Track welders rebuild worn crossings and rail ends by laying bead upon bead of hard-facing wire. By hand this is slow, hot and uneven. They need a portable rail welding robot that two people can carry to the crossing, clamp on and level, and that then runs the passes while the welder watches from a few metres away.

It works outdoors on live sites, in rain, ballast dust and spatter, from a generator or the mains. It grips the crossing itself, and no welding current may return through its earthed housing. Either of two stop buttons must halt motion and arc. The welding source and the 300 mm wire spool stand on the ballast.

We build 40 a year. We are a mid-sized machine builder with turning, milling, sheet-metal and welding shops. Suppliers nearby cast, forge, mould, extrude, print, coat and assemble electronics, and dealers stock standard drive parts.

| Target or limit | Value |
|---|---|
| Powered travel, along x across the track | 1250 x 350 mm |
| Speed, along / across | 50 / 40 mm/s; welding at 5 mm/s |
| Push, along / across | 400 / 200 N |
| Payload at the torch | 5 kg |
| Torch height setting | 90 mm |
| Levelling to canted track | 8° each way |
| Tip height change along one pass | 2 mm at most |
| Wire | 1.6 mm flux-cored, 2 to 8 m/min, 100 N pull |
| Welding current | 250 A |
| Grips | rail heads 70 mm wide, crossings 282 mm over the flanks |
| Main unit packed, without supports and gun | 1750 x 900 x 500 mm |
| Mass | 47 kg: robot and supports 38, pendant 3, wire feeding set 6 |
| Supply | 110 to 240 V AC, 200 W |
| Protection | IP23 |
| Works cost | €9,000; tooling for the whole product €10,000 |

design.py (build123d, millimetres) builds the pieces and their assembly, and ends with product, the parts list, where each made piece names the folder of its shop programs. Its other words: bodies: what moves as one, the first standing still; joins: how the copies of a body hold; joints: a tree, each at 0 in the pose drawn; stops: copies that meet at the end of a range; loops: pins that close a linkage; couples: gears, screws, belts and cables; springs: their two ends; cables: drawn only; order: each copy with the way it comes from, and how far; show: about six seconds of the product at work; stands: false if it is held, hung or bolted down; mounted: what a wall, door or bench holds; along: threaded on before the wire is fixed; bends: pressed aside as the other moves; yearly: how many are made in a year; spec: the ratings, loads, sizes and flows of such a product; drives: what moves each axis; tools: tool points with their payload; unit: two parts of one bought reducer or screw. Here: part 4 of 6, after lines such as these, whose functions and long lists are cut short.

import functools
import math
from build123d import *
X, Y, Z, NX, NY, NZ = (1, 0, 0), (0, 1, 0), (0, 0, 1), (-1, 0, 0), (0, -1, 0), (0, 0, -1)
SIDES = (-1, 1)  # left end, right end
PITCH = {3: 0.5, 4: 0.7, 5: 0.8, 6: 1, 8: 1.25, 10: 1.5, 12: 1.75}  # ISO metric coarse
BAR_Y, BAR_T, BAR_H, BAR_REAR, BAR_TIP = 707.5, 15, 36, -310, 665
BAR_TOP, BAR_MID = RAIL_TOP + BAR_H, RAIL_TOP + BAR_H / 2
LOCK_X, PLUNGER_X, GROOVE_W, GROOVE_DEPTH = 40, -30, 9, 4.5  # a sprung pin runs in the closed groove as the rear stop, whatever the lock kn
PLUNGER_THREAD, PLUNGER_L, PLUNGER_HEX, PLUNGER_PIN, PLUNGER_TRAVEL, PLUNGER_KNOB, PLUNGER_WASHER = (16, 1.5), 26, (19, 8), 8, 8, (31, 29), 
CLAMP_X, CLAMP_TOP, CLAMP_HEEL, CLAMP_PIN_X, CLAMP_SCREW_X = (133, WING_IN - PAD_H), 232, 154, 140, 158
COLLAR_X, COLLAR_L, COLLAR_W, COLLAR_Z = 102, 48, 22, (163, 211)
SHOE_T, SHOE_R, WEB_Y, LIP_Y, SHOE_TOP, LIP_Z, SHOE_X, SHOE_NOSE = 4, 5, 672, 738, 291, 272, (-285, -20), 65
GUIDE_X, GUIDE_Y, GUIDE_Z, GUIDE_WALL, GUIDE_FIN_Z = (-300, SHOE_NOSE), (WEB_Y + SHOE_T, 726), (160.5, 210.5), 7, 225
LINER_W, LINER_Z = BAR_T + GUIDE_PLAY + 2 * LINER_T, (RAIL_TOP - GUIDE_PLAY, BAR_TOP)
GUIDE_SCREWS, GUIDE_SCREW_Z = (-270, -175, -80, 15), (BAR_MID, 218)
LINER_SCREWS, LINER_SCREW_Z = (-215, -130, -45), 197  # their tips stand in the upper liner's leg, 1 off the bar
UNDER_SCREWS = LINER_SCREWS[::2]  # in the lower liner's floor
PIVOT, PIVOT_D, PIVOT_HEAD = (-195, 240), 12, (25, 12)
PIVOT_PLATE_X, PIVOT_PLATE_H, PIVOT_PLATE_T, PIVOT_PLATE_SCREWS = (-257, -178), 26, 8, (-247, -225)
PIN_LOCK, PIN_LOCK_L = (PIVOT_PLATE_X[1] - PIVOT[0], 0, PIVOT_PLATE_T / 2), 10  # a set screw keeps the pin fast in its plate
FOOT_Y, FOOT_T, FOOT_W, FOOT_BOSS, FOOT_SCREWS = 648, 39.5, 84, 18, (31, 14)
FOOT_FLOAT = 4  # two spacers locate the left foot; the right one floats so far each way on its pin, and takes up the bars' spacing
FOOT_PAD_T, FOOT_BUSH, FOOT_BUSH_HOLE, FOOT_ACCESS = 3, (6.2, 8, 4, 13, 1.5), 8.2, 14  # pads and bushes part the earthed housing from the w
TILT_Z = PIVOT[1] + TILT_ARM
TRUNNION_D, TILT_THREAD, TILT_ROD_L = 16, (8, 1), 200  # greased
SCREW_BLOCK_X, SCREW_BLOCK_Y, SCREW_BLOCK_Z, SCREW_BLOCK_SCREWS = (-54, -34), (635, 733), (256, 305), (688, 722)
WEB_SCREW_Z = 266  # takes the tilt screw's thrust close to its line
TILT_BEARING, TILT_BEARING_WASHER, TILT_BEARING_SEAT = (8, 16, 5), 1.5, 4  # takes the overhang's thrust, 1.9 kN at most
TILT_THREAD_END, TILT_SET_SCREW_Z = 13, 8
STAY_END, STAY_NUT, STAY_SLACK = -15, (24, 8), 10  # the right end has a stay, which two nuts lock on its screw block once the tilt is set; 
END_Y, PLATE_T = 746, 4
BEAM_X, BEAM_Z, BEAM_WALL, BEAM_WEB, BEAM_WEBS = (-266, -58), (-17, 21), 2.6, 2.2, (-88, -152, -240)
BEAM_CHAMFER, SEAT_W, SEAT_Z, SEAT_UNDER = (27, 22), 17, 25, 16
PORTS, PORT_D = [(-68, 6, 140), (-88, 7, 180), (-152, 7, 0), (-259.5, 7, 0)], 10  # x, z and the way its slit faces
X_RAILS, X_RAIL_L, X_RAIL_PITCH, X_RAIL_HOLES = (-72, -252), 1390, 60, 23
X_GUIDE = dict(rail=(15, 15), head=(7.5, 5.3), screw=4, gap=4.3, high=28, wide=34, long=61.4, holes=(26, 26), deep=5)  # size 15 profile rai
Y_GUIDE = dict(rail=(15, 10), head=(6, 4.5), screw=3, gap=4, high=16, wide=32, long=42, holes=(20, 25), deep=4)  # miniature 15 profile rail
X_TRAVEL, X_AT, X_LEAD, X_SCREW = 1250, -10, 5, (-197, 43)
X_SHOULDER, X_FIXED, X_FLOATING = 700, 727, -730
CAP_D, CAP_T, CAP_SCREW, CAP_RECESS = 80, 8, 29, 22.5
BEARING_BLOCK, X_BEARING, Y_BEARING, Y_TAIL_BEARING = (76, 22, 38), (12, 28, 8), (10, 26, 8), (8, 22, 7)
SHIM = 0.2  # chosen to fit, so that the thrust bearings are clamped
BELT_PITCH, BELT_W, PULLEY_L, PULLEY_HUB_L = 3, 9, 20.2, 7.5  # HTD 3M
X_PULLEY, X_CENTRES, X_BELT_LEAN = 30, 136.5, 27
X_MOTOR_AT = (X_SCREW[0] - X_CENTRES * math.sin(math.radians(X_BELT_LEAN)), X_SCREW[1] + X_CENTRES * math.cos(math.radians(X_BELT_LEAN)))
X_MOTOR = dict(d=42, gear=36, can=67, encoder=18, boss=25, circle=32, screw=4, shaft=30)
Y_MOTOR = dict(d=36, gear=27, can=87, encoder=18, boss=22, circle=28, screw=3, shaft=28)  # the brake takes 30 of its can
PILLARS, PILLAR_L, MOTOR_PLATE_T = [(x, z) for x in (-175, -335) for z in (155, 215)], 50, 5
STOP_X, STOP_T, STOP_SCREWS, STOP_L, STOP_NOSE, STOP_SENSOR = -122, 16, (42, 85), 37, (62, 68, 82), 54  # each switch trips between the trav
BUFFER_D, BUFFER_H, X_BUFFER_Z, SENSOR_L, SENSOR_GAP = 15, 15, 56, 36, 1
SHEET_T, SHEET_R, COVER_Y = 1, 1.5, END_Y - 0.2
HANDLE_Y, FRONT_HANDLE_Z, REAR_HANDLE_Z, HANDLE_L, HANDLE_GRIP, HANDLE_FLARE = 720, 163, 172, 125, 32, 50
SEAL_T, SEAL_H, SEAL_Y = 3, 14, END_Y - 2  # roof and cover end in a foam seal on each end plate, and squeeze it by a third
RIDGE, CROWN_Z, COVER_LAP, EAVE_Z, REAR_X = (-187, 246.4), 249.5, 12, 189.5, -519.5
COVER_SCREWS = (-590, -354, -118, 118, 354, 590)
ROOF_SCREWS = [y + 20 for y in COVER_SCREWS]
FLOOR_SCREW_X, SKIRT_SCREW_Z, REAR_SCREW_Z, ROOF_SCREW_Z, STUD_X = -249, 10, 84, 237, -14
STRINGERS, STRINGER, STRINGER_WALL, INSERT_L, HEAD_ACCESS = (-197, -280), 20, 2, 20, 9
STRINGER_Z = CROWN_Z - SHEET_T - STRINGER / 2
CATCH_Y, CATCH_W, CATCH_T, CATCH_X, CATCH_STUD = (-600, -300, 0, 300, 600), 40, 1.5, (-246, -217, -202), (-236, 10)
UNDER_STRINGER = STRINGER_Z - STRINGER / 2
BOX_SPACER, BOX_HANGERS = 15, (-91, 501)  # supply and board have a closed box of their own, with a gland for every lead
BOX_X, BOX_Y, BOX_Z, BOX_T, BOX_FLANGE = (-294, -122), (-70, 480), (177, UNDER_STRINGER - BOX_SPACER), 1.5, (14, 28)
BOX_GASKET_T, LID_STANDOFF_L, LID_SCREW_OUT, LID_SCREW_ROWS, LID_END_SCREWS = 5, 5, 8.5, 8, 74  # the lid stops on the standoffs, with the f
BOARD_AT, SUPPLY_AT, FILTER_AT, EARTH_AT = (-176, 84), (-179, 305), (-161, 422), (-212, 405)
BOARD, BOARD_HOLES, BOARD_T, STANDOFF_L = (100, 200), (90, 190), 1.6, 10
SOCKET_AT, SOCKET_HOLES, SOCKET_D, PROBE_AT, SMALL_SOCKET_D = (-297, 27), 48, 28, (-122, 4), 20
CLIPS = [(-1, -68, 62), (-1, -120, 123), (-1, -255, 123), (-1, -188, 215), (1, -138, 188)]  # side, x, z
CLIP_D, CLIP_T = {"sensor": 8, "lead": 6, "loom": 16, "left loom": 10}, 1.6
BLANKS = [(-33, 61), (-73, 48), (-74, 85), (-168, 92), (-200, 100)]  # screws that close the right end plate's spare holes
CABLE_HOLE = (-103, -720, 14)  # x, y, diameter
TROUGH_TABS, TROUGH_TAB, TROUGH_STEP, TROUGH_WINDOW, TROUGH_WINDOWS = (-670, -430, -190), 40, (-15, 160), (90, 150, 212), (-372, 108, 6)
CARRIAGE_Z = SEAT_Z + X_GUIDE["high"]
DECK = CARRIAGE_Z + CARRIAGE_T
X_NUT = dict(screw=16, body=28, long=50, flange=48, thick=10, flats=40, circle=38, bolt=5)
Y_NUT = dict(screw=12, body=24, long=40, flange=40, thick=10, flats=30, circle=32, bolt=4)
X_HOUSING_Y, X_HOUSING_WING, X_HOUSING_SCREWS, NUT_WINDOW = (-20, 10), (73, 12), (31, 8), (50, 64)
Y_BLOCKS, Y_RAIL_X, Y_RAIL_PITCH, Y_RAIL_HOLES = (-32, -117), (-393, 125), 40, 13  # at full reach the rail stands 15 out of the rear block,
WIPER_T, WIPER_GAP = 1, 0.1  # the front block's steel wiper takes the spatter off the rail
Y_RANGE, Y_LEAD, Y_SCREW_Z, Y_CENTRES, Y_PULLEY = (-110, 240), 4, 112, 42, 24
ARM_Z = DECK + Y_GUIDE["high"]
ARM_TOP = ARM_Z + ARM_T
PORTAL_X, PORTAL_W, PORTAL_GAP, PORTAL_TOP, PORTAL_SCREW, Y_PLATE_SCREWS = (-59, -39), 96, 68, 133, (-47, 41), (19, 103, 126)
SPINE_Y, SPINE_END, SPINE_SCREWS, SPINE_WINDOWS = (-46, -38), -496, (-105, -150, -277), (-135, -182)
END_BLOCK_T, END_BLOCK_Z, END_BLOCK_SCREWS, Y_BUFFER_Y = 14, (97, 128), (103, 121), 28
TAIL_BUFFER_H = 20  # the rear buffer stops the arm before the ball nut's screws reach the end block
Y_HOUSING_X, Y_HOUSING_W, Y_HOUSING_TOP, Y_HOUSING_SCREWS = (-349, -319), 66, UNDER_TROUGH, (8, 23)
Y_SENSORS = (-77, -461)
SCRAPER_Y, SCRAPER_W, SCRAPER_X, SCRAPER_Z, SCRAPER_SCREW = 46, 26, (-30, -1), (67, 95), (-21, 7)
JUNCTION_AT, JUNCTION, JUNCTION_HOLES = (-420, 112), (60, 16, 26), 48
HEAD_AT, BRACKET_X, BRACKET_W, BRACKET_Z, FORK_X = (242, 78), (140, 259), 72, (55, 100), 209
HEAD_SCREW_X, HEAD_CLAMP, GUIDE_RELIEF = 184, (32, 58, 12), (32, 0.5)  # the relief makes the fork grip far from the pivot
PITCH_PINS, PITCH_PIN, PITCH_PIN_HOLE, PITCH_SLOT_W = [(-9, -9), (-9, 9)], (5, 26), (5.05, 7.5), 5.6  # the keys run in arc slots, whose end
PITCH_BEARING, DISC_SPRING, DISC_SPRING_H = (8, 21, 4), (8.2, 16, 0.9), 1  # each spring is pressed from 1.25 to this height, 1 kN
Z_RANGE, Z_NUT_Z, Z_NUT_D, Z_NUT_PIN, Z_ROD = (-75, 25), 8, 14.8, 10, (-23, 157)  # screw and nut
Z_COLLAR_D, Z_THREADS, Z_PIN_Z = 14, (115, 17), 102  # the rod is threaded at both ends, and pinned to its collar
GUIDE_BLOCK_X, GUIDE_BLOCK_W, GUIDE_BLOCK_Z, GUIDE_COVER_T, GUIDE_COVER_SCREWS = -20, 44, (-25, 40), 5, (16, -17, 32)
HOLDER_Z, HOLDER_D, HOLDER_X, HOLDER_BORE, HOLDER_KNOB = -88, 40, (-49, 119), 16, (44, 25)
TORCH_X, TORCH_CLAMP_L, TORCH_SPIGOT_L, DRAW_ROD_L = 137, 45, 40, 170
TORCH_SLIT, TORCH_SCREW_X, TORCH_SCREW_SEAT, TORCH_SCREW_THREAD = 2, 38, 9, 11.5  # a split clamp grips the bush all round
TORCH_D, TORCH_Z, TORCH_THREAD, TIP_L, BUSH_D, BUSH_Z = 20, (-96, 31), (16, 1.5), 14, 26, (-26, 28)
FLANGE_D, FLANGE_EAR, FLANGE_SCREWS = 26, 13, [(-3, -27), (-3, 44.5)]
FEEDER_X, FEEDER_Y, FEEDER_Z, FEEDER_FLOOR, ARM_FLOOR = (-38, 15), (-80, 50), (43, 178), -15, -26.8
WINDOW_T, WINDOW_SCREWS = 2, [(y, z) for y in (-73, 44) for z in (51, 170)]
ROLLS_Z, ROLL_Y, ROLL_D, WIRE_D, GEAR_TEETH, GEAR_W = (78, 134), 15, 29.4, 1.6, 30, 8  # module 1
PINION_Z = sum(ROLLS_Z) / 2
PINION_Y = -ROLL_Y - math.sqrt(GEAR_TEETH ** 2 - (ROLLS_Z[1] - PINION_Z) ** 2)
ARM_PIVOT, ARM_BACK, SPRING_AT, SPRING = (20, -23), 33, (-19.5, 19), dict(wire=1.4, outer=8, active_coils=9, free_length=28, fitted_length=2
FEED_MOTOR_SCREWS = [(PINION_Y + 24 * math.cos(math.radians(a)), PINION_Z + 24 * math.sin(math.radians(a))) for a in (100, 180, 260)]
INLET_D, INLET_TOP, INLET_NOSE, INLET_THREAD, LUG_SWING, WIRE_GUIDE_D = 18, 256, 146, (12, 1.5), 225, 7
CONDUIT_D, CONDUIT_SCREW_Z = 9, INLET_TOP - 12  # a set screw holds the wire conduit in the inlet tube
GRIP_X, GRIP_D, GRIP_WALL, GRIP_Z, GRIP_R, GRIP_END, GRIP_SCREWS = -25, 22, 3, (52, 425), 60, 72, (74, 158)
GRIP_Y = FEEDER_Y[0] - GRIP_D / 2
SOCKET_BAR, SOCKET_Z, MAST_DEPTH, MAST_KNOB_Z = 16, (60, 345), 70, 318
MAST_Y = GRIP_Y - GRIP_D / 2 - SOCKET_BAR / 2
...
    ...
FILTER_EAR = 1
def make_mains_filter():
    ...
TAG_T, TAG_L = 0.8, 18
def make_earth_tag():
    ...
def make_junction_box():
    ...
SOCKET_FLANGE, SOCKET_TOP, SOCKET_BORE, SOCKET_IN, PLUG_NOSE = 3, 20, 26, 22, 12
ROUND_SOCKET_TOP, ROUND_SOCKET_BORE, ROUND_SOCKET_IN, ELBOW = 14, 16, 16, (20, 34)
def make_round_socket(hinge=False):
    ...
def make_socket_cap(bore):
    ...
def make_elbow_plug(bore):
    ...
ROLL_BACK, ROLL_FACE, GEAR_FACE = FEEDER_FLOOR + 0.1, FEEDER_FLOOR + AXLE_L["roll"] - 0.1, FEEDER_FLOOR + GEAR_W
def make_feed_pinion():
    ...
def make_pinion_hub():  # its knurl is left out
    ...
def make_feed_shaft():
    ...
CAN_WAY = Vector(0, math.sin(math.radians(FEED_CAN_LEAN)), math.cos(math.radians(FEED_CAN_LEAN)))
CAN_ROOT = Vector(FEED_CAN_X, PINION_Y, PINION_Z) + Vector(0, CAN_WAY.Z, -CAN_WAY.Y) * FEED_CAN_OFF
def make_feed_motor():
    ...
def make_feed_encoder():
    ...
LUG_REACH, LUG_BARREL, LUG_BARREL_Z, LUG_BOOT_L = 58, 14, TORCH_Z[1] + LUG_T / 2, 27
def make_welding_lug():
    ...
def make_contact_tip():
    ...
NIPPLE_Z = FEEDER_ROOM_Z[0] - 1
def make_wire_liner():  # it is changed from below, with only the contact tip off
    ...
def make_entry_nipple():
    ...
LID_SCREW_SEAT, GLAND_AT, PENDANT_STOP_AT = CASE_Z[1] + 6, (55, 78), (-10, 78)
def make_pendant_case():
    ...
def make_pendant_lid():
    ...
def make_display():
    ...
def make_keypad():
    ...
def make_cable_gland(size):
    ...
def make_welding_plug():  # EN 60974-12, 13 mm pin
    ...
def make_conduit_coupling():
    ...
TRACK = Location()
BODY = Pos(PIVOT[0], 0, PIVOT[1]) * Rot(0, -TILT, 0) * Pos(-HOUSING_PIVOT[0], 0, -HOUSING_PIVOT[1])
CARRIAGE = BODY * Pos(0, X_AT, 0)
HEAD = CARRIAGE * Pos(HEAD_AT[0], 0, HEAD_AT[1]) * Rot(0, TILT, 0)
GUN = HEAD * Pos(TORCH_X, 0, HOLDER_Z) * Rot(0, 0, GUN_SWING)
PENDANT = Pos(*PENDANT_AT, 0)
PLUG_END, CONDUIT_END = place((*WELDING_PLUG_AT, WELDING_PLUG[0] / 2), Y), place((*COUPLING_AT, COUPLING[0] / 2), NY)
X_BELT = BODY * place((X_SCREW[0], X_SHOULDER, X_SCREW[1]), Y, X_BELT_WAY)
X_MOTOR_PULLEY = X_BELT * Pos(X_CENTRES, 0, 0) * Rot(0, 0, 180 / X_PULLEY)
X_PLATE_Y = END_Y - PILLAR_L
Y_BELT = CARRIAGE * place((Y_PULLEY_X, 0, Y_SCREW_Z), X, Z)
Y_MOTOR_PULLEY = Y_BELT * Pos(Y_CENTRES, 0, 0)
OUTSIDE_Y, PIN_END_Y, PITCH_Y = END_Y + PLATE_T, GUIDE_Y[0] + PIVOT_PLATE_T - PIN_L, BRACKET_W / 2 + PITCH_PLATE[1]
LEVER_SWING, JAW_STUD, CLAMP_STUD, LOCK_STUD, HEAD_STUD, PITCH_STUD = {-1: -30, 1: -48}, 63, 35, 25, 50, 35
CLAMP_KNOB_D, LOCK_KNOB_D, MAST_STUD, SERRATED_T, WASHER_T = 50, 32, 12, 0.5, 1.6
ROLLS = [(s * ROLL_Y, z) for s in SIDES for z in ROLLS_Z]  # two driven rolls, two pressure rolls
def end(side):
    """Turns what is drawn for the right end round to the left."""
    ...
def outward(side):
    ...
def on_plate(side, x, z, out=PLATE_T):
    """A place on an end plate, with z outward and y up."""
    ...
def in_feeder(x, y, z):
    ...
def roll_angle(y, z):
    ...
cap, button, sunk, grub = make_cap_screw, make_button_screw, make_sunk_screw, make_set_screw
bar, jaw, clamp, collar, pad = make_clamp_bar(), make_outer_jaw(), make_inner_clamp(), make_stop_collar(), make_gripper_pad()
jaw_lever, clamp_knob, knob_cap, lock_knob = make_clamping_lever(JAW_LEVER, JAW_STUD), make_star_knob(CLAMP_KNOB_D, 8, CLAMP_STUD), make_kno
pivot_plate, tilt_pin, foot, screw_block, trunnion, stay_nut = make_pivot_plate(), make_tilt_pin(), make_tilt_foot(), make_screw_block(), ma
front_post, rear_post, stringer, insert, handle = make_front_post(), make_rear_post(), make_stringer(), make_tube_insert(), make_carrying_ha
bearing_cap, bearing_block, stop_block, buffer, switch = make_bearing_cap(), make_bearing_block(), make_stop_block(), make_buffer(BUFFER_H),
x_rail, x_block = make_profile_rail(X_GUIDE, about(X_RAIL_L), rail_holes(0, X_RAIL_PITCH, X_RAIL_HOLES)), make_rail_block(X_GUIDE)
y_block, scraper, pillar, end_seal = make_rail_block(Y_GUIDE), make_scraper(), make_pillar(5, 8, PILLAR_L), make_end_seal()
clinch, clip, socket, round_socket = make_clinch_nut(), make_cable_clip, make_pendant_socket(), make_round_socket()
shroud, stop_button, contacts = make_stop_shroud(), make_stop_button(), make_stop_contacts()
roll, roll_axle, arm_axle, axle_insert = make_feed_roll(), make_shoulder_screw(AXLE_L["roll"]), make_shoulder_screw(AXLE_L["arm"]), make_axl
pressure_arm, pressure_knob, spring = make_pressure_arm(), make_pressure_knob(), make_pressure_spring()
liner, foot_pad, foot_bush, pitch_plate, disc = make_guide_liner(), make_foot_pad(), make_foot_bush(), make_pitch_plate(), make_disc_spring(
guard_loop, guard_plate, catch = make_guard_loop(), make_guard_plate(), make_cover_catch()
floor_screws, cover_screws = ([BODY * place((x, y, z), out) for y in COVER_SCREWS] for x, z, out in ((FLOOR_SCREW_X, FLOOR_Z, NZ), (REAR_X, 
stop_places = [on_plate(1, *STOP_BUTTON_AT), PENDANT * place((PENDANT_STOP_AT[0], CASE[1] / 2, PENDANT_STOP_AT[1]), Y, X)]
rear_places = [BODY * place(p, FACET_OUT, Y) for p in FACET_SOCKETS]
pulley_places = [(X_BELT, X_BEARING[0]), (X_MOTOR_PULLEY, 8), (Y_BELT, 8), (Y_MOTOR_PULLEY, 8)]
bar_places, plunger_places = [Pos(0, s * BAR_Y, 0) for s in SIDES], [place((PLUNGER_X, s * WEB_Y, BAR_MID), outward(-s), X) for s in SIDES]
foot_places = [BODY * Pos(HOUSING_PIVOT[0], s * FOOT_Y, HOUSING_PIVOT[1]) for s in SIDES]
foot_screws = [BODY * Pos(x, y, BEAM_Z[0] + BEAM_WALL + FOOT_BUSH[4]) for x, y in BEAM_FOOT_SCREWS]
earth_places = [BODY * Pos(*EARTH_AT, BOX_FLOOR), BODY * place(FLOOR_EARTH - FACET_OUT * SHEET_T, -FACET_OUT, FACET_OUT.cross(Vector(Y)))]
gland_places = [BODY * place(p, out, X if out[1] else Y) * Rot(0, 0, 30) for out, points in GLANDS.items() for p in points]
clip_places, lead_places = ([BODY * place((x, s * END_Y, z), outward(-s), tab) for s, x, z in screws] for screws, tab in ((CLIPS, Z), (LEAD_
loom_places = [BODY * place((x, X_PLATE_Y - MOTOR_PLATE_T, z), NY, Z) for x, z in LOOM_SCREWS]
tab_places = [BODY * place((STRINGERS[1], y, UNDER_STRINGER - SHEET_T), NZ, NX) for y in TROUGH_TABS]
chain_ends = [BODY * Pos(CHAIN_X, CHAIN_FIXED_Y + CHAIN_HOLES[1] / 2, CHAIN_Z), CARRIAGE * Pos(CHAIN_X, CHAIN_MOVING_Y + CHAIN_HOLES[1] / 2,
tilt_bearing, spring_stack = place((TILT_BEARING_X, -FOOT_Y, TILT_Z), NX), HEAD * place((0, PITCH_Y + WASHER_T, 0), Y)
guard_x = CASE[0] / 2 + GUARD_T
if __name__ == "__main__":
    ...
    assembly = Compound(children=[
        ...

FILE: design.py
        *[p * Pos(CLAMP_SCREW_X, 0, BAR_TOP + CLAMP_STUD + 0.64 * CLAMP_KNOB_D) * knob_cap for p in bar_places],  # Clamp knob cap
        *[Pos(COLLAR_X, s * BAR_Y, 0) * end(-s) * collar for s in SIDES],  # Stop collar
        *[p * Pos(COLLAR_X, 0, BAR_TOP + 6) * grub(6, 6) for p in bar_places],  # Collar screw
        # ---- shoes and tilt
        TRACK * make_left_shoe(),  # Left shoe-1
        TRACK * make_right_shoe(),  # Right shoe-1
        TRACK * make_left_bar_guide(),  # Left bar guide-1
        TRACK * make_right_bar_guide(),  # Right bar guide-1
        *[p * Pos(0, 0, z) * Rot(turned, 0, 0) * liner for p in bar_places for z, turned in zip(LINER_Z, (180, 0))],  # Guide liner
        *[place((x, s * GUIDE_Y[1], LINER_SCREW_Z), outward(s)) * button(5, 10) for s in SIDES for x in LINER_SCREWS],  # Liner screw, thread lock
        *[p * place((x, 0, GUIDE_Z[0]), NZ) * button(4, 6) for p in bar_places for x in UNDER_SCREWS],  # Lower liner screw, thread lock
        *[place((x, s * WEB_Y, GUIDE_SCREW_Z[0]), outward(-s)) * cap(6, 12) for s in SIDES for x in GUIDE_SCREWS],  # Guide screw, thread lock
        *[place((x, s * WEB_Y, GUIDE_SCREW_Z[1]), outward(-s)) * button(6, 16) for s in SIDES for x in GUIDE_SCREWS],  # Fin screw, thread lock
        *[place((LOCK_X, s * (BAR_Y + BAR_T / 2 - GROOVE_DEPTH + LOCK_STUD), BAR_MID), outward(s)) * lock_knob for s in SIDES],  # Lock knob
        *[p * make_ring(*PLUNGER_WASHER) for p in plunger_places],  # Plunger washer
        *[p * Pos(0, 0, PLUNGER_WASHER[2]) * make_plunger_body() for p in plunger_places],  # Stop plunger, thread lock
        *[p * Pos(0, 0, PLUNGER_WASHER[2]) * make_plunger_pin() for p in plunger_places],  # Stop pin
        *[place((PIVOT[0], s * GUIDE_Y[0], PIVOT[1]), outward(s), X) * pivot_plate for s in SIDES],  # Pivot plate
        *[place((x, s * (GUIDE_Y[0] + PIVOT_PLATE_T), PIVOT[1]), outward(s)) * sunk(4, 12) for s in SIDES for x in PIVOT_PLATE_SCREWS],  # Pivot plate screw
        *[place((PIVOT[0], s * (GUIDE_Y[0] + PIVOT_PLATE_T), PIVOT[1]), outward(s)) * tilt_pin for s in SIDES],  # Tilt pin
        *[place((PIVOT[0] + PIVOT_D / 2 + PIN_LOCK_L, s * (GUIDE_Y[0] + PIN_LOCK[2]), PIVOT[1]), X) * grub(4, PIN_LOCK_L) for s in SIDES],  # Pin set screw, thread lock
        *[place((PIVOT[0], -y, PIVOT[1]), Y) * make_ring(12.2, 24, FOOT_FLOAT) for y in (WEB_Y, PIN_END_Y + FOOT_FLOAT)],  # Tilt spacer
        *[place((PIVOT[0], s * PIN_END_Y, PIVOT[1]), outward(-s)) * make_ring(6.4, 18, WASHER_T) for s in SIDES],  # Tilt pin washer
        *[place((PIVOT[0], s * (PIN_END_Y - WASHER_T), PIVOT[1]), outward(-s)) * cap(6, 12) for s in SIDES],  # Tilt pin screw, thread lock
        *[Pos(sum(SCREW_BLOCK_X) / 2, 0, 0) * end(s) * screw_block for s in SIDES],  # Screw block
        *[place((sum(SCREW_BLOCK_X) / 2, s * y, SHOE_TOP - SHOE_T), NZ) * cap(8, 16) for s in SIDES for y in SCREW_BLOCK_SCREWS],  # Screw block screw, thread lock
        *[place((sum(SCREW_BLOCK_X) / 2, s * GUIDE_Y[0], WEB_SCREW_Z), outward(s)) * cap(8, 16) for s in SIDES],  # Web screw, thread lock
        place((TILT_KNOB_X, -FOOT_Y, TILT_Z), X, NZ) * make_tilt_knob(),  # Tilt knob-1
        place((TILT_KNOB_X + TILT_SET_SCREW_Z, -FOOT_Y, TILT_Z - TILT_THREAD[0] / 2 - 10), NZ) * grub(5, 10),  # Tilt knob screw-1
        place((TILT_KNOB_X + TILT_THREAD_END - 1, -FOOT_Y, TILT_Z), X) * make_threaded_rod(TILT_THREAD[0], TILT_ROD_L),  # Tilt rod-1
        tilt_bearing * make_ring(TILT_BEARING[0] + 0.2, TILT_BEARING[1], TILT_BEARING[2] - TILT_BEARING_WASHER),  # Tilt bearing housing ring-1
        tilt_bearing * Pos(0, 0, TILT_BEARING[2] - TILT_BEARING_WASHER) * make_ring(TILT_BEARING[0] + 0.02, TILT_BEARING[1] - 0.2, TILT_BEARING_WASHER),  # Tilt bearing shaft ring-1
        tilt_bearing * Pos(0, 0, TILT_BEARING[2]) * make_nut(TILT_THREAD[0], 2.4, (13, 6.8)),  # Tilt rod nut-1
        *[place((PIVOT[0], s * FOOT_Y, TILT_Z), Y, X) * trunnion for s in SIDES],  # Trunnion nut
        place((STAY_END, FOOT_Y, TILT_Z), X) * make_threaded_rod(TILT_THREAD[0], TILT_ROD_L),  # Stay rod, thread lock-1
        *[place((x, FOOT_Y, TILT_Z), way) * stay_nut for x, way in zip(SCREW_BLOCK_X, (NX, X))],  # Stay nut
        # ---- beam and X axis
        BODY * make_beam(),  # Beam-1
        BODY * Pos(*CABLE_HOLE[:2], BEAM_Z[1]) * make_grommet(),  # Grommet-1
        *[p * foot for p in foot_places],  # Tilt foot
        *[p * Pos(0, 0, FOOT_H) * foot_pad for p in foot_places],  # Foot pad
        *[p * Pos(0, 0, -FOOT_BUSH[4]) * foot_bush for p in foot_screws],  # Foot bush
        *[p * make_ring(6.4, 12, WASHER_T) for p in foot_screws],  # Foot washer
        *[p * Pos(0, 0, WASHER_T) * cap(6, 20) for p in foot_screws],  # Foot screw, thread lock
        *[BODY * Pos(x, 0, SEAT_Z) * Rot(0, 0, 90) * x_rail for x in X_RAILS],  # X rail
        *[BODY * Pos(x, y, SEAT_Z + X_GUIDE["rail"][1] - X_GUIDE["head"][1]) * cap(4, 20) for x, y in X_RAIL_SCREWS],  # X rail screw
        X_BELT * Pos(0, 0, -X_SHOULDER) * make_x_ball_screw(),  # X ball screw-1
        X_BELT * make_pulley(X_PULLEY, X_BEARING[0]),  # X screw pulley-1
        X_BELT * Pos(0, 0, PULLEY_L) * make_screw_spacer(),  # Screw spacer-1
        *[on_plate(s, *X_SCREW, 0) * bearing_block for s in SIDES],  # Bearing block
        *[BODY * place((X_SCREW[0], X_FIXED + k * X_BEARING[2], X_SCREW[1]), Y) * make_inner_ring(X_BEARING) for k in range(2)],  # X thrust bearing inner ring
        *[BODY * place((X_SCREW[0], X_FIXED + k * X_BEARING[2], X_SCREW[1]), Y) * make_outer_ring(X_BEARING) for k in range(2)],  # X thrust bearing outer ring
        BODY * place((X_SCREW[0], X_LOCK_Y, X_SCREW[1]), Y) * make_ring(23, X_BEARING[1] - 0.1, SHIM),  # X bearing shim-1
        BODY * place((X_SCREW[0], X_LOCK_Y, X_SCREW[1]), Y) * make_bearing_nut(X_BEARING),  # X bearing nut-1
        BODY * place((X_SCREW[0], X_FLOATING, X_SCREW[1]), NY) * make_inner_ring(X_BEARING),  # X tail bearing inner ring-1
        BODY * place((X_SCREW[0], X_FLOATING, X_SCREW[1]), NY) * make_outer_ring(X_BEARING),  # X tail bearing outer ring-1
        BODY * place((X_SCREW[0], X_CLIP_Y, X_SCREW[1]), NY) * make_circlip(11.5, 15.4, 1),  # X circlip-1
        *[on_plate(s, *X_SCREW) * bearing_cap for s in SIDES],  # Bearing cap
        *[on_plate(s, x, z, PLATE_T + CAP_T) * sunk(5, 25) for s in SIDES for x, z in CAP_SCREWS],  # Cap screw
        BODY * Pos(0, X_PLATE_Y, 0) * make_x_motor_plate(),  # X motor plate-1
        *[BODY * place((x, X_PLATE_Y, z), Y) * pillar for x, z in PILLARS],  # Motor pillar
        *[BODY * place((x, y, z), way) * make_ring(5.3, 15, 1.2) for y, way in ((OUTSIDE_Y, Y), (X_PLATE_Y - MOTOR_PLATE_T, NY)) for x, z in PILLARS],  # Pillar washer
        *[BODY * place((x, y, z), way) * button(5, 16) for y, way in ((OUTSIDE_Y + 1.2, Y), (X_PLATE_Y - MOTOR_PLATE_T - 1.2, NY)) for x, z in PILLARS],  # Pillar screw, thread lock
        BODY * place((X_MOTOR_AT[0], X_PLATE_Y - MOTOR_PLATE_T, X_MOTOR_AT[1]), Y, X) * make_gear_motor(X_MOTOR),  # X motor-1
        X_MOTOR_PULLEY * Pos(0, 0, X_PLATE_Y - MOTOR_PLATE_T - X_SHOULDER) * make_motor_shaft(X_MOTOR, X_SHOULDER - X_PLATE_Y + MOTOR_PLATE_T),  # X motor shaft-1
        *[BODY * place((X_MOTOR_AT[0] + a, X_PLATE_Y, X_MOTOR_AT[1] + b), Y) * cap(4, 12) for a, b in bolt_circle(X_MOTOR["circle"])],  # X motor screw
        X_MOTOR_PULLEY * make_pulley(X_PULLEY, 8),  # X motor pulley-1
        X_BELT * make_belt(X_PULLEY, X_CENTRES),  # X belt-1
        *[p * place((0, bore / 2 - FLAT + 5, SET_SCREW_AT), Y) * grub(4, 5) for p, bore in pulley_places],  # Pulley screw
        *[BODY * Pos(STOP_X, s * END_Y, 0) * end(s) * stop_block for s in SIDES],  # Stop block
        *[on_plate(s, STOP_X, z) * button(5, 16) for s in SIDES for z in STOP_SCREWS],  # Stop block screw, thread lock
        *[BODY * place((STOP_X, s * (END_Y - STOP_L), X_BUFFER_Z), outward(-s)) * buffer for s in SIDES],  # X buffer
        *[BODY * Pos(STOP_X, s * (END_Y - STOP_SENSOR), DECK + SENSOR_GAP) * switch for s in SIDES],  # X limit switch
        *[BODY * Pos(STOP_X, s * (END_Y - STOP_SENSOR), STOP_NOSE[2]) * make_nut(8) for s in SIDES],  # X switch nut
        BODY * make_chain_trough(),  # Chain trough-1
        *[BODY * Pos(STRINGERS[1], y, UNDER_STRINGER + STRINGER_WALL) * button(4, 10) for y in TROUGH_TABS],  # Trough screw
        *[p * clip("left loom", 4) for p in tab_places],  # Trough clip
        *[p * Pos(0, 0, CLIP_T) * make_nut(4, 1.8) for p in tab_places],  # Trough nut
        BODY * make_drag_chain(),  # Drag chain-1
        *[p * make_chain_bracket() for p in chain_ends],  # Chain bracket
        *[BODY * place(p, X) * button(4, 6) for p in FIXED_END_SCREWS],  # Fixed end screw, thread lock
        # ---- housing
        BODY * Pos(0, -END_Y, 0) * make_left_end_plate(),  # Left end plate-1
        BODY * Pos(0, END_Y, 0) * make_right_end_plate(),  # Right end plate-1
        *[on_plate(s, x, z) * button(6, 20) for s in SIDES for x, z, _ in PORTS],  # End plate screw, thread lock
        *[BODY * Pos(FRONT_POST_X, s * END_Y, 0) * end(s) * front_post for s in SIDES],  # Front post
        *[BODY * Pos(REAR_POST_X, s * END_Y, 0) * end(s) * rear_post for s in SIDES],  # Rear post
        *[on_plate(s, x, z) * sunk(5, 16) for s in SIDES for x, z in POST_SCREWS],  # Post screw, thread lock
        *[BODY * Pos(x, 0, STRINGER_Z) * stringer for x in STRINGERS],  # Stringer
        *[on_plate(s, x, STRINGER_Z, 0) * insert for s in SIDES for x in STRINGERS],  # Tube insert
        *[on_plate(s, x, STRINGER_Z) * sunk(5, 20) for s in SIDES for x in STRINGERS],  # Stringer screw, thread lock
        BODY * make_floor(),  # Floor-1
        *[p * make_ring(4.3, 8, SERRATED_T) for p in (*floor_screws, *cover_screws)],  # Serrated washer
        *[p * Pos(0, 0, SERRATED_T) * button(4, 6) for p in floor_screws],  # Floor screw
        *[BODY * place((REAR_X + 2 * SHEET_T, y, REAR_SCREW_Z), X) * clinch for y in COVER_SCREWS],  # Floor clinch nut
        BODY * make_skirt(),  # Skirt-1
        *[BODY * place((BEAM_X[1] + SHEET_T, y, SKIRT_SCREW_Z), X) * button(4, 6) for y in COVER_SCREWS],  # Skirt screw, thread lock
        BODY * make_brush_back(),  # Brush back-1
        BODY * make_upper_brush(),  # Upper brush-1
        *[BODY * Pos(0, s * (END_Y - SEAL_T / 2), 0) * end_seal for s in SIDES],  # End seal
        BODY * make_roof(),  # Roof-1
        *[BODY * place((RIDGE[0] + SHEET_T, y, ROOF_SCREW_Z), X) * clinch for y in ROOF_SCREWS],  # Roof clinch nut
        *[BODY * place((STRINGERS[0] + STRINGER / 2 - STRINGER_WALL, y, ROOF_SCREW_Z), NX) * button(4, 8) for y in ROOF_SCREWS],  # Roof screw, thread lock
        *[BODY * place(p, -ROOF_OUT) * make_ring(0, 4, 10) for p in STUDS],  # Roof stud
        *[BODY * place(p - ROOF_OUT * 2 * SHEET_T, -ROOF_OUT) * make_nut(4) for p in STUDS],  # Roof nut
        BODY * make_fascia(),  # Fascia-1
        BODY * make_service_cover(),  # Service cover-1
        BODY * make_cover_gasket(),  # Cover gasket-1
        *[BODY * place((x, y, CROWN_Z), NZ) * make_ring(0, 4, 10) for x, y in CATCH_STUDS],  # Catch stud
        *[BODY * Pos(0, y, 0) * catch for y in CATCH_Y],  # Cover catch
        *[BODY * place((x, y, CROWN_Z - SHEET_T - CATCH_T), NZ) * make_nut(4) for x, y in CATCH_STUDS],  # Catch nut, thread lock
        *[p * Pos(0, 0, SERRATED_T) * button(4, 6) for p in cover_screws],  # Cover screw
        *[BODY * place((x, s * HANDLE_Y, z), way) * handle for x, z, way in ((0, FRONT_HANDLE_Z, X), (REAR_X, REAR_HANDLE_Z, NX)) for s in SIDES],  # Carrying handle
        # ---- electrics
        BODY * make_electrics_box(),  # Electrics box-1
        *[BODY * place((x, y, BOX_Z[1] - BOX_T), NZ) * clinch for x, y in HANGERS],  # Box clinch nut
        *[BODY * Pos(x, y, BOX_Z[1]) * make_ring(4.3, 8, BOX_SPACER) for x, y in HANGERS],  # Box spacer
        *[BODY * Pos(x, y, UNDER_STRINGER + STRINGER_WALL) * button(4, 25) for x, y in HANGERS],  # Hanger screw, thread lock
        *[p * make_cable_gland(12) for p in gland_places],  # Box gland
        *[p * place((0, 0, -BOX_T), NZ, X) * make_nut(12) for p in gland_places],  # Box gland nut
        *[BODY * Pos(x, y, BOX_Z[1] - BOX_T) * make_ring(3, 4.2, LID_STANDOFF_L) for x, y in BOX_LID_SCREWS],  # Lid standoff
        BODY * Pos(0, 0, LID_Z - BOX_GASKET_T) * make_box_gasket(),  # Box gasket-1
        BODY * Pos(0, 0, LID_Z) * make_box_lid(),  # Box lid-1
        *[BODY * Pos(x, y, LID_Z + SHEET_T) * button(3, 6) for x, y in BOX_LID_SCREWS],  # Box lid screw
        BODY * Pos(*SUPPLY_AT, BOX_FLOOR) * make_power_supply(),  # Power supply-1
        *[BODY * place((x, y, BOX_Z[0]), NZ) * button(4, 5) for x, y in SUPPLY_SCREWS],  # Supply screw, thread lock
        BODY * Pos(*FILTER_AT, BOX_FLOOR) * make_mains_filter(),  # Mains filter-1
        *[BODY * Pos(x, y, BOX_Z[0]) * make_ring(0, 4, 10) for x, y in FILTER_STUDS],  # Filter stud
        *[BODY * Pos(x, y, BOX_FLOOR + FILTER_EAR) * make_nut(4, 1.8) for x, y in FILTER_STUDS],  # Filter nut
        *[p * Pos(0, 0, -wall) * make_ring(0, 4, 12) for p, wall in zip(earth_places, (BOX_T, SHEET_T))],  # Earth stud
        *[p * make_ring(4.3, 8, SERRATED_T) for p in earth_places],  # Earth washer
        *[p * Pos(0, 0, SERRATED_T) * make_earth_tag() for p in earth_places],  # Earth tag
        *[p * Pos(0, 0, SERRATED_T + TAG_T) * make_nut(4, 1.8) for p in earth_places],  # Earth nut
        *[BODY * Pos(x, y, BOX_Z[0]) * make_ring(3, 4.2, STANDOFF_L) for x, y in BOARD_SCREWS],  # Board standoff
        BODY * Pos(*BOARD_AT, BOX_Z[0] + STANDOFF_L) * make_drive_board(),  # Drive board-1
        *[BODY * Pos(x, y, BOX_Z[0] + STANDOFF_L + BOARD_T) * cap(3, 8) for x, y in BOARD_SCREWS],  # Board screw
        *[p * shroud for p in stop_places],  # Stop shroud
        *[p * stop_button for p in stop_places],  # Stop button
        *[p * place((0, 0, -wall), NZ, X) * contacts for p, wall in zip(stop_places, (PLATE_T, CASE_WALL))],  # Stop contacts
        *[on_plate(s, *SOCKET_AT) * socket for s in SIDES],  # Pendant socket
        *[on_plate(s, x, z, PLATE_T + SOCKET_FLANGE) * button(4, 12) for s in SIDES for x, z in SOCKET_SCREWS],  # Socket screw
        *[on_plate(s, x, z, 0) * Rot(180, 0, 0) * make_nut(4) for s in SIDES for x, z in SOCKET_SCREWS],  # Socket nut
        on_plate(-1, *SOCKET_AT, PLATE_T + SOCKET_TOP) * make_socket_cap(SOCKET_BORE),  # Pendant socket cap-1
        on_plate(1, *SOCKET_AT, PLATE_T + SOCKET_TOP) * make_elbow_plug(SOCKET_BORE),  # Pendant plug-1
        on_plate(-1, *PROBE_AT) * make_round_socket(hinge=True),  # Probe socket-1
        on_plate(-1, *PROBE_AT, PLATE_T + ROUND_SOCKET_TOP) * make_socket_cap(ROUND_SOCKET_BORE),  # Probe socket cap-1
        rear_places[0] * round_socket,  # Inverter socket-1
        rear_places[1] * round_socket,  # Gun socket-1
        rear_places[2] * round_socket,  # Mains socket-1
        rear_places[1] * Pos(0, 0, ROUND_SOCKET_TOP) * Rot(0, 0, -90) * make_elbow_plug(ROUND_SOCKET_BORE),  # Gun plug-1
        *[p * Rot(180, 0, 0) * make_nut(20) for p in (on_plate(-1, *PROBE_AT, 0), *[p * Pos(0, 0, -SHEET_T) for p in rear_places])],  # Socket lock nut
        *[p * clip("sensor") for p in clip_places],  # Cable clip
        *[on_plate(*p) * button(5, 12) for p in CLIPS],  # Clip screw
        *[p * Pos(0, 0, CLIP_T) * make_nut(5) for p in clip_places],  # Clip nut
        *[p * Pos(0, 0, -PLATE_T) * make_ring(0, 5, 12) for p in lead_places],  # Lead stud
        *[p * clip("lead") for p in lead_places],  # Lead clip
        *[p * Pos(0, 0, CLIP_T) * make_nut(5) for p in lead_places],  # Lead nut, thread lock
        loom_places[0] * clip("loom"),  # Loom clip-1
        loom_places[1] * clip("lead"),  # Mains clip-1
        *[p * Pos(0, 0, CLIP_T) * button(5, 16) for p in loom_places],  # Loom screw
        *[p * place((0, 0, -MOTOR_PLATE_T), NZ, X) * make_nut(5) for p in loom_places],  # Loom nut, thread lock
        *[on_plate(1, x, z) * button(5, 12) for x, z in BLANKS],  # Blanking screw
        *[BODY * place((x, END_Y, z), NY) * make_nut(5) for x, z in BLANKS],  # Blanking nut
        # ---- carriage
        CARRIAGE * make_carriage_plate(),  # Carriage plate-1
        *[CARRIAGE * Pos(x, y, SEAT_Z) * Rot(0, 0, 90) * x_block for x, y in X_BLOCKS],  # X rail block
        *[CARRIAGE * Pos(x, y, DECK - 4.4) * cap(4, 10) for x, y in X_BLOCK_SCREWS],  # X block screw
        CARRIAGE * Pos(X_SCREW[0], 0, X_SCREW[1]) * make_x_nut_housing(),  # X nut housing-1
        *[CARRIAGE * Pos(x, y, DECK - 4.4) * cap(4, 16) for x, y in WING_SCREWS],  # X housing screw
        CARRIAGE * place((X_SCREW[0], X_HOUSING_Y[1], X_SCREW[1]), Y, X) * make_ball_nut(X_NUT),  # X ball nut-1
        *[CARRIAGE * place((X_SCREW[0] + a, X_HOUSING_Y[1] + X_NUT["thick"], X_SCREW[1] + b), Y) * cap(5, 20) for a, b in bolt_circle(X_NUT["circle"])],  # X nut screw
        *[CARRIAGE * Pos(x, 0, ARM_Z) * Rot(180, 0, 0) * y_block for x in Y_BLOCKS],  # Y rail block

        CARRIAGE * Pos(Y_BLOCKS[0] + (Y_GUIDE["long"] + WIPER_T) / 2, 0, ARM_Z) * Rot(180, 0, 0) * make_rail_wiper(),  # Y rail wiper-1
        *[CARRIAGE * place((x, y, CARRIAGE_Z + 3.4), NZ) * cap(3, 10) for x, y in Y_BLOCK_SCREWS],  # Y block screw
        CARRIAGE * make_portal(),  # Portal-1
        CARRIAGE * make_spine(),  # Spine-1
        *[CARRIAGE * Pos(0, s * SCRAPER_Y, 0) * scraper for s in SIDES],  # Scraper
        *[CARRIAGE * place((x, y, CARRIAGE_Z + 4.4), NZ) * cap(4, 12) for x, y in (*DECK_SCREWS, *SPINE_FEET, *SCRAPER_FEET)],  # Deck screw
        CARRIAGE * Pos(SPINE_END, 0, 0) * make_end_block(),  # End block-1
        *[CARRIAGE * place((SPINE_END + END_BLOCK_T / 2, SPINE_Y[0], z), NY) * cap(4, 16) for z in END_BLOCK_SCREWS],  # End block screw
        CARRIAGE * place((PORTAL_X[0], Y_BUFFER_Y, Y_SCREW_Z), NX) * buffer,  # Y buffer-1
        CARRIAGE * place((Y_TAIL, Y_BUFFER_Y, Y_SCREW_Z), X) * make_buffer(TAIL_BUFFER_H),  # Y tail buffer-1
        *[CARRIAGE * place((x, -Y_HOUSING_W / 2 - SENSOR_GAP, Y_SCREW_Z), NY) * switch for x in Y_SENSORS],  # Y limit switch
        *[CARRIAGE * place((x, SPINE_Y[0], Y_SCREW_Z), NY) * make_nut(8) for x in Y_SENSORS],  # Y switch nut
        CARRIAGE * place((JUNCTION_AT[0], SPINE_Y[0], JUNCTION_AT[1]), NY, X) * make_junction_box(),  # Junction box-1
        *[CARRIAGE * place((JUNCTION_AT[0] + a, SPINE_Y[0] - JUNCTION[1], JUNCTION_AT[1]), NY) * button(4, 25) for a in about(JUNCTION_HOLES)],  # Junction screw
        CARRIAGE * place(SPINE_CLIP, NY, NZ) * clip("sensor"),  # Spine clip-1
        CARRIAGE * place(SPINE_CLIP, NY) * Pos(0, 0, CLIP_T) * button(5, 10),  # Spine clip screw, thread lock-1
        CARRIAGE * make_chain_post(),  # Chain post-1
        *[CARRIAGE * place(p, NY) * button(4, 10) for p in CHAIN_POST_SCREWS],  # Chain post screw, thread lock
        *[CARRIAGE * place(p, NX) * button(4, 8) for p in MOVING_END_SCREWS],  # Moving end screw, thread lock
        Y_BELT * Pos(0, 0, -Y_PULLEY_X) * make_y_ball_screw(),  # Y ball screw-1
        *[CARRIAGE * place((Y_SHOULDER + k * Y_BEARING[2], 0, Y_SCREW_Z), X) * make_inner_ring(Y_BEARING) for k in range(2)],  # Y thrust bearing inner ring
        *[CARRIAGE * place((Y_SHOULDER + k * Y_BEARING[2], 0, Y_SCREW_Z), X) * make_outer_ring(Y_BEARING) for k in range(2)],  # Y thrust bearing outer ring
        CARRIAGE * place((Y_SHOULDER, 0, Y_SCREW_Z), NX) * make_ring(21, Y_BEARING[1] - 0.1, SHIM),  # Y bearing shim-1
        CARRIAGE * place((PORTAL_X[1], 0, Y_SCREW_Z), X) * make_bearing_nut(Y_BEARING),  # Y bearing nut-1
        CARRIAGE * place((Y_TAIL, 0, Y_SCREW_Z), NX) * make_inner_ring(Y_TAIL_BEARING),  # Y tail bearing inner ring-1
        CARRIAGE * place((Y_TAIL, 0, Y_SCREW_Z), NX) * make_outer_ring(Y_TAIL_BEARING),  # Y tail bearing outer ring-1
        CARRIAGE * place((Y_CLIP_X, 0, Y_SCREW_Z), NX) * make_circlip(7.6, 11, 0.8),  # Y circlip-1
        CARRIAGE * Pos(PORTAL_X[1], 0, 0) * make_y_motor_plate(),  # Y motor plate-1
        *[CARRIAGE * place((PORTAL_X[1] + MOTOR_PLATE_T, y, z), X) * cap(4, 12) for y, z in Y_PLATE_HOLES],  # Y plate screw
        Y_MOTOR_PULLEY * Pos(0, 0, PORTAL_X[1] - Y_PULLEY_X) * make_gear_motor(Y_MOTOR),  # Y motor-1
        Y_MOTOR_PULLEY * Pos(0, 0, PORTAL_X[1] - Y_PULLEY_X) * make_motor_shaft(Y_MOTOR, Y_PULLEY_X - PORTAL_X[1]),  # Y motor shaft-1
        *[Y_MOTOR_PULLEY * Pos(a, b, PORTAL_X[1] + MOTOR_PLATE_T - Y_PULLEY_X) * cap(3, 10) for a, b in bolt_circle(Y_MOTOR["circle"])],  # Y motor screw
        *[p * make_pulley(Y_PULLEY, 8) for p in (Y_BELT, Y_MOTOR_PULLEY)],  # Y pulley
        Y_BELT * make_belt(Y_PULLEY, Y_CENTRES),  # Y belt-1
        # ---- arm and head
        CARRIAGE * make_arm(),  # Arm-1
        CARRIAGE * Pos(0, 0, ARM_Z) * Rot(180, 0, 0) * make_profile_rail(Y_GUIDE, Y_RAIL_X, Y_RAIL_SCREWS),  # Y rail-1
        *[CARRIAGE * place((x, 0, ARM_Z - Y_GUIDE["rail"][1] + Y_GUIDE["head"][1]), NZ) * cap(3, 12) for x in Y_RAIL_SCREWS],  # Y rail screw
        CARRIAGE * make_y_nut_housing(),  # Y nut housing-1
        *[CARRIAGE * Pos(x, y, Y_HOUSING_TOP - 14) * cap(4, 30) for x, y in ARM_SCREWS],  # Y housing screw
        CARRIAGE * place((Y_HOUSING_X[0], 0, Y_SCREW_Z), NX, Y) * make_ball_nut(Y_NUT),  # Y ball nut-1
        *[CARRIAGE * place((Y_HOUSING_X[0] - Y_NUT["thick"], a, Y_SCREW_Z + b), NX) * cap(4, 16) for a, b in bolt_circle(Y_NUT["circle"])],  # Y nut screw
        CARRIAGE * make_head_bracket(),  # Head bracket-1
        CARRIAGE * Pos(HEAD_SCREW_X, 0, ARM_TOP) * make_head_clamp(),  # Head clamp-1
        CARRIAGE * Pos(HEAD_SCREW_X, 0, ARM_TOP + HEAD_CLAMP[2]) * cap(8, HEAD_STUD),  # Head screw-1
        HEAD * make_post_guide(),  # Post guide-1
        *[HEAD * place((0, s * BRACKET_W / 2, 0), outward(s), X) * pitch_plate for s in SIDES],  # Pitch plate
        *[HEAD * place((x, s * (PITCH_Y - 0.5 - PITCH_PIN[1]), z), outward(s)) * make_dowel(*PITCH_PIN) for s in SIDES for x, z in PITCH_PINS],  # Pitch pin
        HEAD * place((0, -PITCH_Y, 0), NY) * make_ring(PITCH_BEARING[0] + 0.1, *PITCH_BEARING[1:]),  # Pitch bearing-1
        HEAD * place((0, -PITCH_Y - PITCH_BEARING[2], 0), NY) * make_star_knob(CLAMP_KNOB_D, 8, PITCH_STUD),  # Pitch knob-1
        *[spring_stack * Pos(0, 0, z) * make_ring(8.4, 16, WASHER_T) for z in (-WASHER_T, 2 * DISC_SPRING_H)],  # Pitch washer
        *[spring_stack * p * disc for p in (Pos(), place((0, 0, 2 * DISC_SPRING_H), NZ))],  # Pitch spring
        spring_stack * Pos(0, 0, 2 * DISC_SPRING_H + WASHER_T) * cap(8, PITCH_STUD),  # Pitch screw, thread lock-1
        HEAD * Pos(GUIDE_FACE, 0, 0) * make_guide_cover(),  # Guide cover-1
        *[HEAD * place((GUIDE_FACE + GUIDE_COVER_T, y, z), X) * sunk(4, 12) for y, z in GUIDE_COVER_HOLES],  # Guide cover screw
        HEAD * place((0, 0, Z_NUT_Z), X, Z) * make_height_nut(),  # Height nut-1
        HEAD * make_post(),  # Post-1
        HEAD * make_height_rod(),  # Height rod-1
        HEAD * make_thrust_collar(),  # Thrust collar-1
        HEAD * place((SPRING_PIN_L / 2, 0, Z_PIN_Z), X, Y) * make_spring_pin_pin(),  # Collar pin-1
        HEAD * make_key_bush(),  # Key bush-1
        HEAD * Pos(0, 0, KEY_Z) * Rot(0, 0, 90) * make_height_key(),  # Height key-1
        HEAD * place((0, 4 + 4, KEY_Z + KEY_SET_SCREW_Z), Y) * grub(4, 4),  # Height key screw-1
        HEAD * Pos(0, 0, HOLDER_Z) * make_holder_sleeve(),  # Holder sleeve-1
        HEAD * place((0, 0, HOLDER_Z + HOLDER_SCREW_SEAT), NZ) * cap(8, 16),  # Holder screw-1
        HEAD * Pos(HOLDER_X[1], 0, HOLDER_Z) * make_torch_clamp(),  # Torch clamp-1
        HEAD * place((HOLDER_X[1] - TORCH_SPIGOT_L + 18, 0, HOLDER_Z), X) * make_threaded_rod(8, DRAW_ROD_L),  # Draw rod-1
        HEAD * place((HOLDER_X[0], 0, HOLDER_Z), NX) * make_holder_knob(),  # Holder knob-1
        HEAD * place((HOLDER_X[1] + TORCH_SCREW_X, TORCH_SCREW_SEAT, HOLDER_Z), Y) * cap(6, 20),  # Torch screw-1
        # ---- gun
        GUN * make_insulating_bush(),  # Insulating bush-1
        GUN * make_torch_tube(),  # Torch tube-1
        GUN * Pos(0, 0, TORCH_Z[0]) * make_contact_tip(),  # Contact tip-1
        GUN * make_wire_liner(),  # Wire liner-1
        GUN * Pos(0, 0, NIPPLE_Z) * make_entry_nipple(),  # Entry nipple-1
        GUN * Rot(0, 0, LUG_SWING) * make_welding_lug(),  # Welding lug-1
        GUN * Rot(0, 0, LUG_SWING) * place((LUG_REACH, 0, LUG_BARREL_Z), NX) * make_ring(LUG_BARREL + 0.04, LUG_BARREL + 2, LUG_BOOT_L),  # Lug boot-1
        GUN * make_feeder_flange(),  # Feeder flange-1
        *[GUN * place((x, y, FLANGE_Z[0]), NZ) * cap(5, 20) for x, y in FLANGE_SCREWS],  # Flange screw, thread lock
        GUN * place((TORCH_THREAD[0] / 2 + 5, 0, sum(FLANGE_Z) / 2), X) * grub(4, 5),  # Flange set screw-1
        GUN * make_feeder_body(),  # Feeder body-1
        *[in_feeder(*p) * axle_insert for p in (*ROLL_SEATS, *ARM_SEATS)],  # Axle insert
        GUN * make_inlet_tube(),  # Inlet tube-1
        GUN * place((0, CONDUIT_D / 2 + 5, CONDUIT_SCREW_Z), Y) * grub(4, 5),  # Conduit set screw-1
        GUN * place((0, 0, PINION_Z), X, Z) * make_wire_guide(),  # Wire guide-1
        GUN * make_feed_motor(),  # Feed motor-1
        GUN * place(CAN_ROOT, CAN_WAY) * make_feed_encoder(),  # Feed encoder-1
        *[in_feeder(FEEDER_FLOOR - 10, y, z) * cap(5, 20) for y, z in FEED_MOTOR_SCREWS],  # Feed motor screw
        in_feeder(0, PINION_Y, PINION_Z) * make_feed_shaft(),  # Feed shaft-1
        in_feeder(0, PINION_Y, PINION_Z) * make_feed_pinion(),  # Feed pinion-1
        in_feeder(0, PINION_Y, PINION_Z) * make_pinion_hub(),  # Pinion hub-1
        in_feeder(GEAR_FACE, PINION_Y, PINION_Z) * make_ring(4.3, 12, 1),  # Pinion washer-1
        in_feeder(GEAR_FACE + 1, PINION_Y, PINION_Z) * cap(4, 10),  # Pinion screw-1
        *[in_feeder(0, y, z) * Rot(0, 0, roll_angle(y, z)) * roll for y, z in ROLLS],  # Feed roll
        *[in_feeder(FEEDER_FLOOR, y, z) * roll_axle for y, z in ROLLS],  # Roll axle, thread lock
        *[GUN * Pos(0, 0, z) * pressure_arm for z in ROLLS_Z],  # Pressure arm
        *[in_feeder(*p) * arm_axle for p in ARM_SEATS],  # Arm axle, thread lock
        *[GUN * place((SPRING_AT[0], ARM_BACK, z + SPRING_AT[1]), Y) * spring for z in ROLLS_Z],  # Pressure spring
        *[GUN * place((SPRING_AT[0], 0, z + SPRING_AT[1]), Y) * pressure_knob for z in ROLLS_Z],  # Pressure knob
        GUN * Pos(FEEDER_X[1], 0, 0) * make_feeder_window(),  # Feeder window-1
        *[in_feeder(FEEDER_X[1] + WINDOW_T, y, z) * button(4, 10) for y, z in WINDOW_SCREWS],  # Window screw
        GUN * Pos(GRIP_X, 0, 0) * make_gun_handle(),  # Gun handle-1
        *[GUN * place(p, out) * make_tube_plug() for p, out in (((GRIP_X, GRIP_Y, GRIP_Z[0]), NZ), ((GRIP_X, GRIP_END, GRIP_Z[1]), Y))],  # Handle plug
        GUN * Pos(GRIP_X, MAST_Y, 0) * make_mast_socket(),  # Mast socket-1
        *[GUN * place((GRIP_X, MAST_Y - SOCKET_BAR / 2, z), NY) * button(6, 50) for z in GRIP_SCREWS],  # Grip screw
        GUN * Pos(GRIP_X, MAST_Y, 0) * make_cable_mast(),  # Cable mast-1
        GUN * place((GRIP_X, MAST_Y - MAST_D / 2 - MAST_STUD, MAST_KNOB_Z), NY) * make_star_knob(25, 4, MAST_STUD),  # Mast knob-1
        # ---- pendant and lead ends
        *[PENDANT * Pos(0, 0, LOOP_D / 2 + k * LOOP_RISE) * guard_loop for k in range(2)],  # Guard loop
        *[PENDANT * Pos(s * (guard_x - GUARD_T / 2), 0, 0) * guard_plate for s in SIDES],  # Guard plate
        *[PENDANT * place((s * (guard_x + LOOP_D), y, LOOP_D / 2 + k * LOOP_RISE), (s, 0, 0)) * button(5, 25) for s in SIDES for k in range(2) for y in about(2 * LOOP_SCREW)],  # Loop screw
        *[PENDANT * place((s * CASE[0] / 2, y, LOOP_D / 2 + k * LOOP_RISE), (-s, 0, 0)) * make_nut(5) for s in SIDES for k in range(2) for y in about(2 * LOOP_SCREW)],  # Loop nut
        PENDANT * make_pendant_case(),  # Pendant case-1
        *[PENDANT * place((s * guard_x, y, CASE_SCREW[1]), (s, 0, 0)) * button(5, 12) for s in SIDES for y in about(2 * CASE_SCREW[0])],  # Case screw
        *[PENDANT * place((s * (CASE[0] / 2 - CASE_WALL), y, CASE_SCREW[1]), (-s, 0, 0)) * make_nut(5) for s in SIDES for y in about(2 * CASE_SCREW[0])],  # Case nut
        PENDANT * Pos(0, PENDANT_BOARD_Y, CASE_Z[0] + CASE_WALL + PENDANT_BOSS) * make_pendant_board(),  # Pendant board-1
        *[PENDANT * Pos(a, b + PENDANT_BOARD_Y, CASE_Z[0] + CASE_WALL + PENDANT_BOSS + BOARD_T) * cap(3, 8) for a, b in grid(*PENDANT_BOARD_HOLES)],  # Pendant board screw
        PENDANT * place((GLAND_AT[0], CASE[1] / 2, GLAND_AT[1]), Y) * make_cable_gland(16),  # Cable gland-1
        PENDANT * place((GLAND_AT[0], CASE[1] / 2 - CASE_WALL, GLAND_AT[1]), NY) * make_nut(16),  # Gland nut-1
        PENDANT * make_pendant_lid(),  # Pendant lid-1
        *[PENDANT * Pos(a, b, LID_SCREW_SEAT) * cap(4, 16) for a, b in grid(*LID_SCREWS)],  # Lid screw
        PENDANT * Pos(0, DISPLAY_Y, CASE_Z[2]) * make_display(),  # Display-1
        PENDANT * Pos(0, 0, CASE_Z[2]) * make_keypad(),  # Keypad-1
        PLUG_END * make_welding_plug(),  # Welding plug-1
        CONDUIT_END * make_conduit_coupling(),  # Conduit coupling-1
    ])


# ================================================================ parts list: name, count, what it is
def made(material, finish, **more):
    return {"material": material, "finish": finish, **more}


def standard(name, finish="stainless steel", **more):
    return {"bought": name, "finish": finish, **more}


def unit(name, material, finish, grams, *threads, **more):
    return {"bought": name, "material": material, "finish": finish, "grams": grams, **({"threads": list(threads)} if threads else {}), **more}


def thread(male, d, start, stop, pitch=None):
    return {"male": male, "d": d, "pitch": pitch or PITCH[d], "from": list(start), "to": list(stop)}


def male(d, z0, z1, pitch=None):
    return thread(True, d, (0, 0, z0), (0, 0, z1), pitch)


def female(d, z0, z1, points=((0, 0),), pitch=None):
    return [thread(False, d, (*p, z0), (*p, z1), pitch) for p in points]


ALU, HARD_ALU, SHEET, PROFILE = "aluminium 6061-T6", "aluminium 7075-T6", "aluminium 5052-H32", "aluminium 6063-T6"
BRIGHT, STEEL, STAINLESS, BLACK = "aluminium", "bearing steel", "stainless steel 420, hardened", "black plastic"
X_RAIL_SET, Y_RAIL_SET = "profile rail and carriage 15, standard, 1390 long, 11.4 kN", "profile rail and carriage miniature 15, stainless, 518 long, 4.61 kN, with steel scraper"
X_SCREW_SET, Y_SCREW_SET = "ball screw and nut 16 x 5, thread 1430 long, 13.5 kN", "ball screw and nut 12 x 4, thread 427 long, 8.8 kN"
X_MOTOR_SET = "planetary gear motor 42 mm, 24 V, 50 W, 3 A, 5:1, 700 rpm, 0.6 N m, 500-line encoder"
Y_MOTOR_SET = "planetary gear motor 36 mm, 24 V, 25 W, 1.5 A, 5:1, 1000 rpm, 0.2 N m, 500-line encoder, spring-applied brake 24 V, 5 W, 0.1 N m"
FEED_SET = "worm gear motor 24 V, 45 W, 3 A, 110 rpm, 2.3 N m, with speed encoder"
STOP_SET, KNOB_SET = "emergency stop button 22 mm, twist release, 2 NC, with yellow shroud", "star knob 50, M8x35 stud, with red cap"
TILT_BEARING_SET, PINION_SET = "thrust ball bearing F8-16M, 8 x 16 x 5, 3.9 kN", "spur gear module 1, 30 teeth, 8 wide, insulating plastic rim on a steel hub, D bore 10"
PLUNGER_SET = "index plunger M16x1.5, pin 8, travel 8, no rest position"
CASE_SET = "polycarbonate enclosure 200 x 180 x 83, IP65, with cut-outs"
CHAIN_SET = "drag chain 10 x 16 inside, bend radius 48, 44 links of 18, with side-mounted end brackets, M4 brass inserts"
BRUSH_SET = "strip brush, flame-retardant bristles 62 long, in a self-adhesive aluminium back 9 x 7"
SWITCH = "inductive limit switch M8x1 x 36, 24 V, PNP NC, 2 mm on all metals (factor 1)"
SERRATED = "serrated lock washer DIN 6798 A M4, 4.3 x 8 x 0.5"
TILT_ROD = unit(f"threaded rod M8x1, {TILT_ROD_L} long, A2", "stainless steel", "stainless steel", 67, male(TILT_THREAD[0], 0, -TILT_ROD_L, TILT_THREAD[1]))
PILLAR_THREADS = [*female(5, 0, 15), *female(5, PILLAR_L, PILLAR_L - 15)]


def pulley(teeth, bore, grams):
    return unit(f"timing pulley HTD 3M, {teeth} teeth, 9 mm belt, bore {bore}", "aluminium 6061", BRIGHT, grams, thread(False, 4, (0, bore / 2, SET_SCREW_AT), (0, pulley_hub(teeth) / 2, SET_SCREW_AT)))


def clip_unit(kind, grams, screw=5):
    return unit(f"P-clip {CLIP_D[kind]} mm, nylon, M{screw}", "PA6", BLACK, grams)


def round_socket_unit(name):
    return unit(name + ", keyed by a flat", "zinc", "zinc steel", 45, male(SMALL_SOCKET_D, 0, -ROUND_SOCKET_IN, 1.5), *female(ROUND_SOCKET_BORE, ROUND_SOCKET_TOP, ROUND_SOCKET_TOP - PLUG_NOSE - 1, pitch=1))


PARTS = [
    ("Clamp bar", 2, made(HARD_ALU, BRIGHT)),
    ("Outer jaw", 2, made(HARD_ALU, BRIGHT)),
    ("Inner clamp", 2, made(HARD_ALU, BRIGHT)),
    ("Pawl pin", 4, unit("hardened dowel pin 6 m6 x 30, steel, ISO 8734", "hardened steel, 60 HRC", "ground steel", 6.66)),
    ("Gripper pad", 4, unit("serrated gripper pad 16 x 7, M6 stud, hardened", "tool steel", "blackened steel", 12, male(6, 0, -10))),
    ("Jaw lever", 2, unit("adjustable clamping lever M8 x 63, lever 78 mm", "zinc die casting", BLACK, 120, male(8, 0, -JAW_STUD))),
    ("Clamp knob", 2, unit(KNOB_SET, "PA6-GF30", BLACK, 48, male(8, 0, -CLAMP_STUD))),
    ("Clamp knob cap", 2, unit(KNOB_SET, "PA6", "red plastic", 1)),
    ("Stop collar", 2, made(ALU, BRIGHT)),
    ("Collar screw", 2, standard("ISO4026 M6x6")),
    ("Left shoe", 1, made(SHEET, BRIGHT)),
    ("Right shoe", 1, made(SHEET, BRIGHT)),
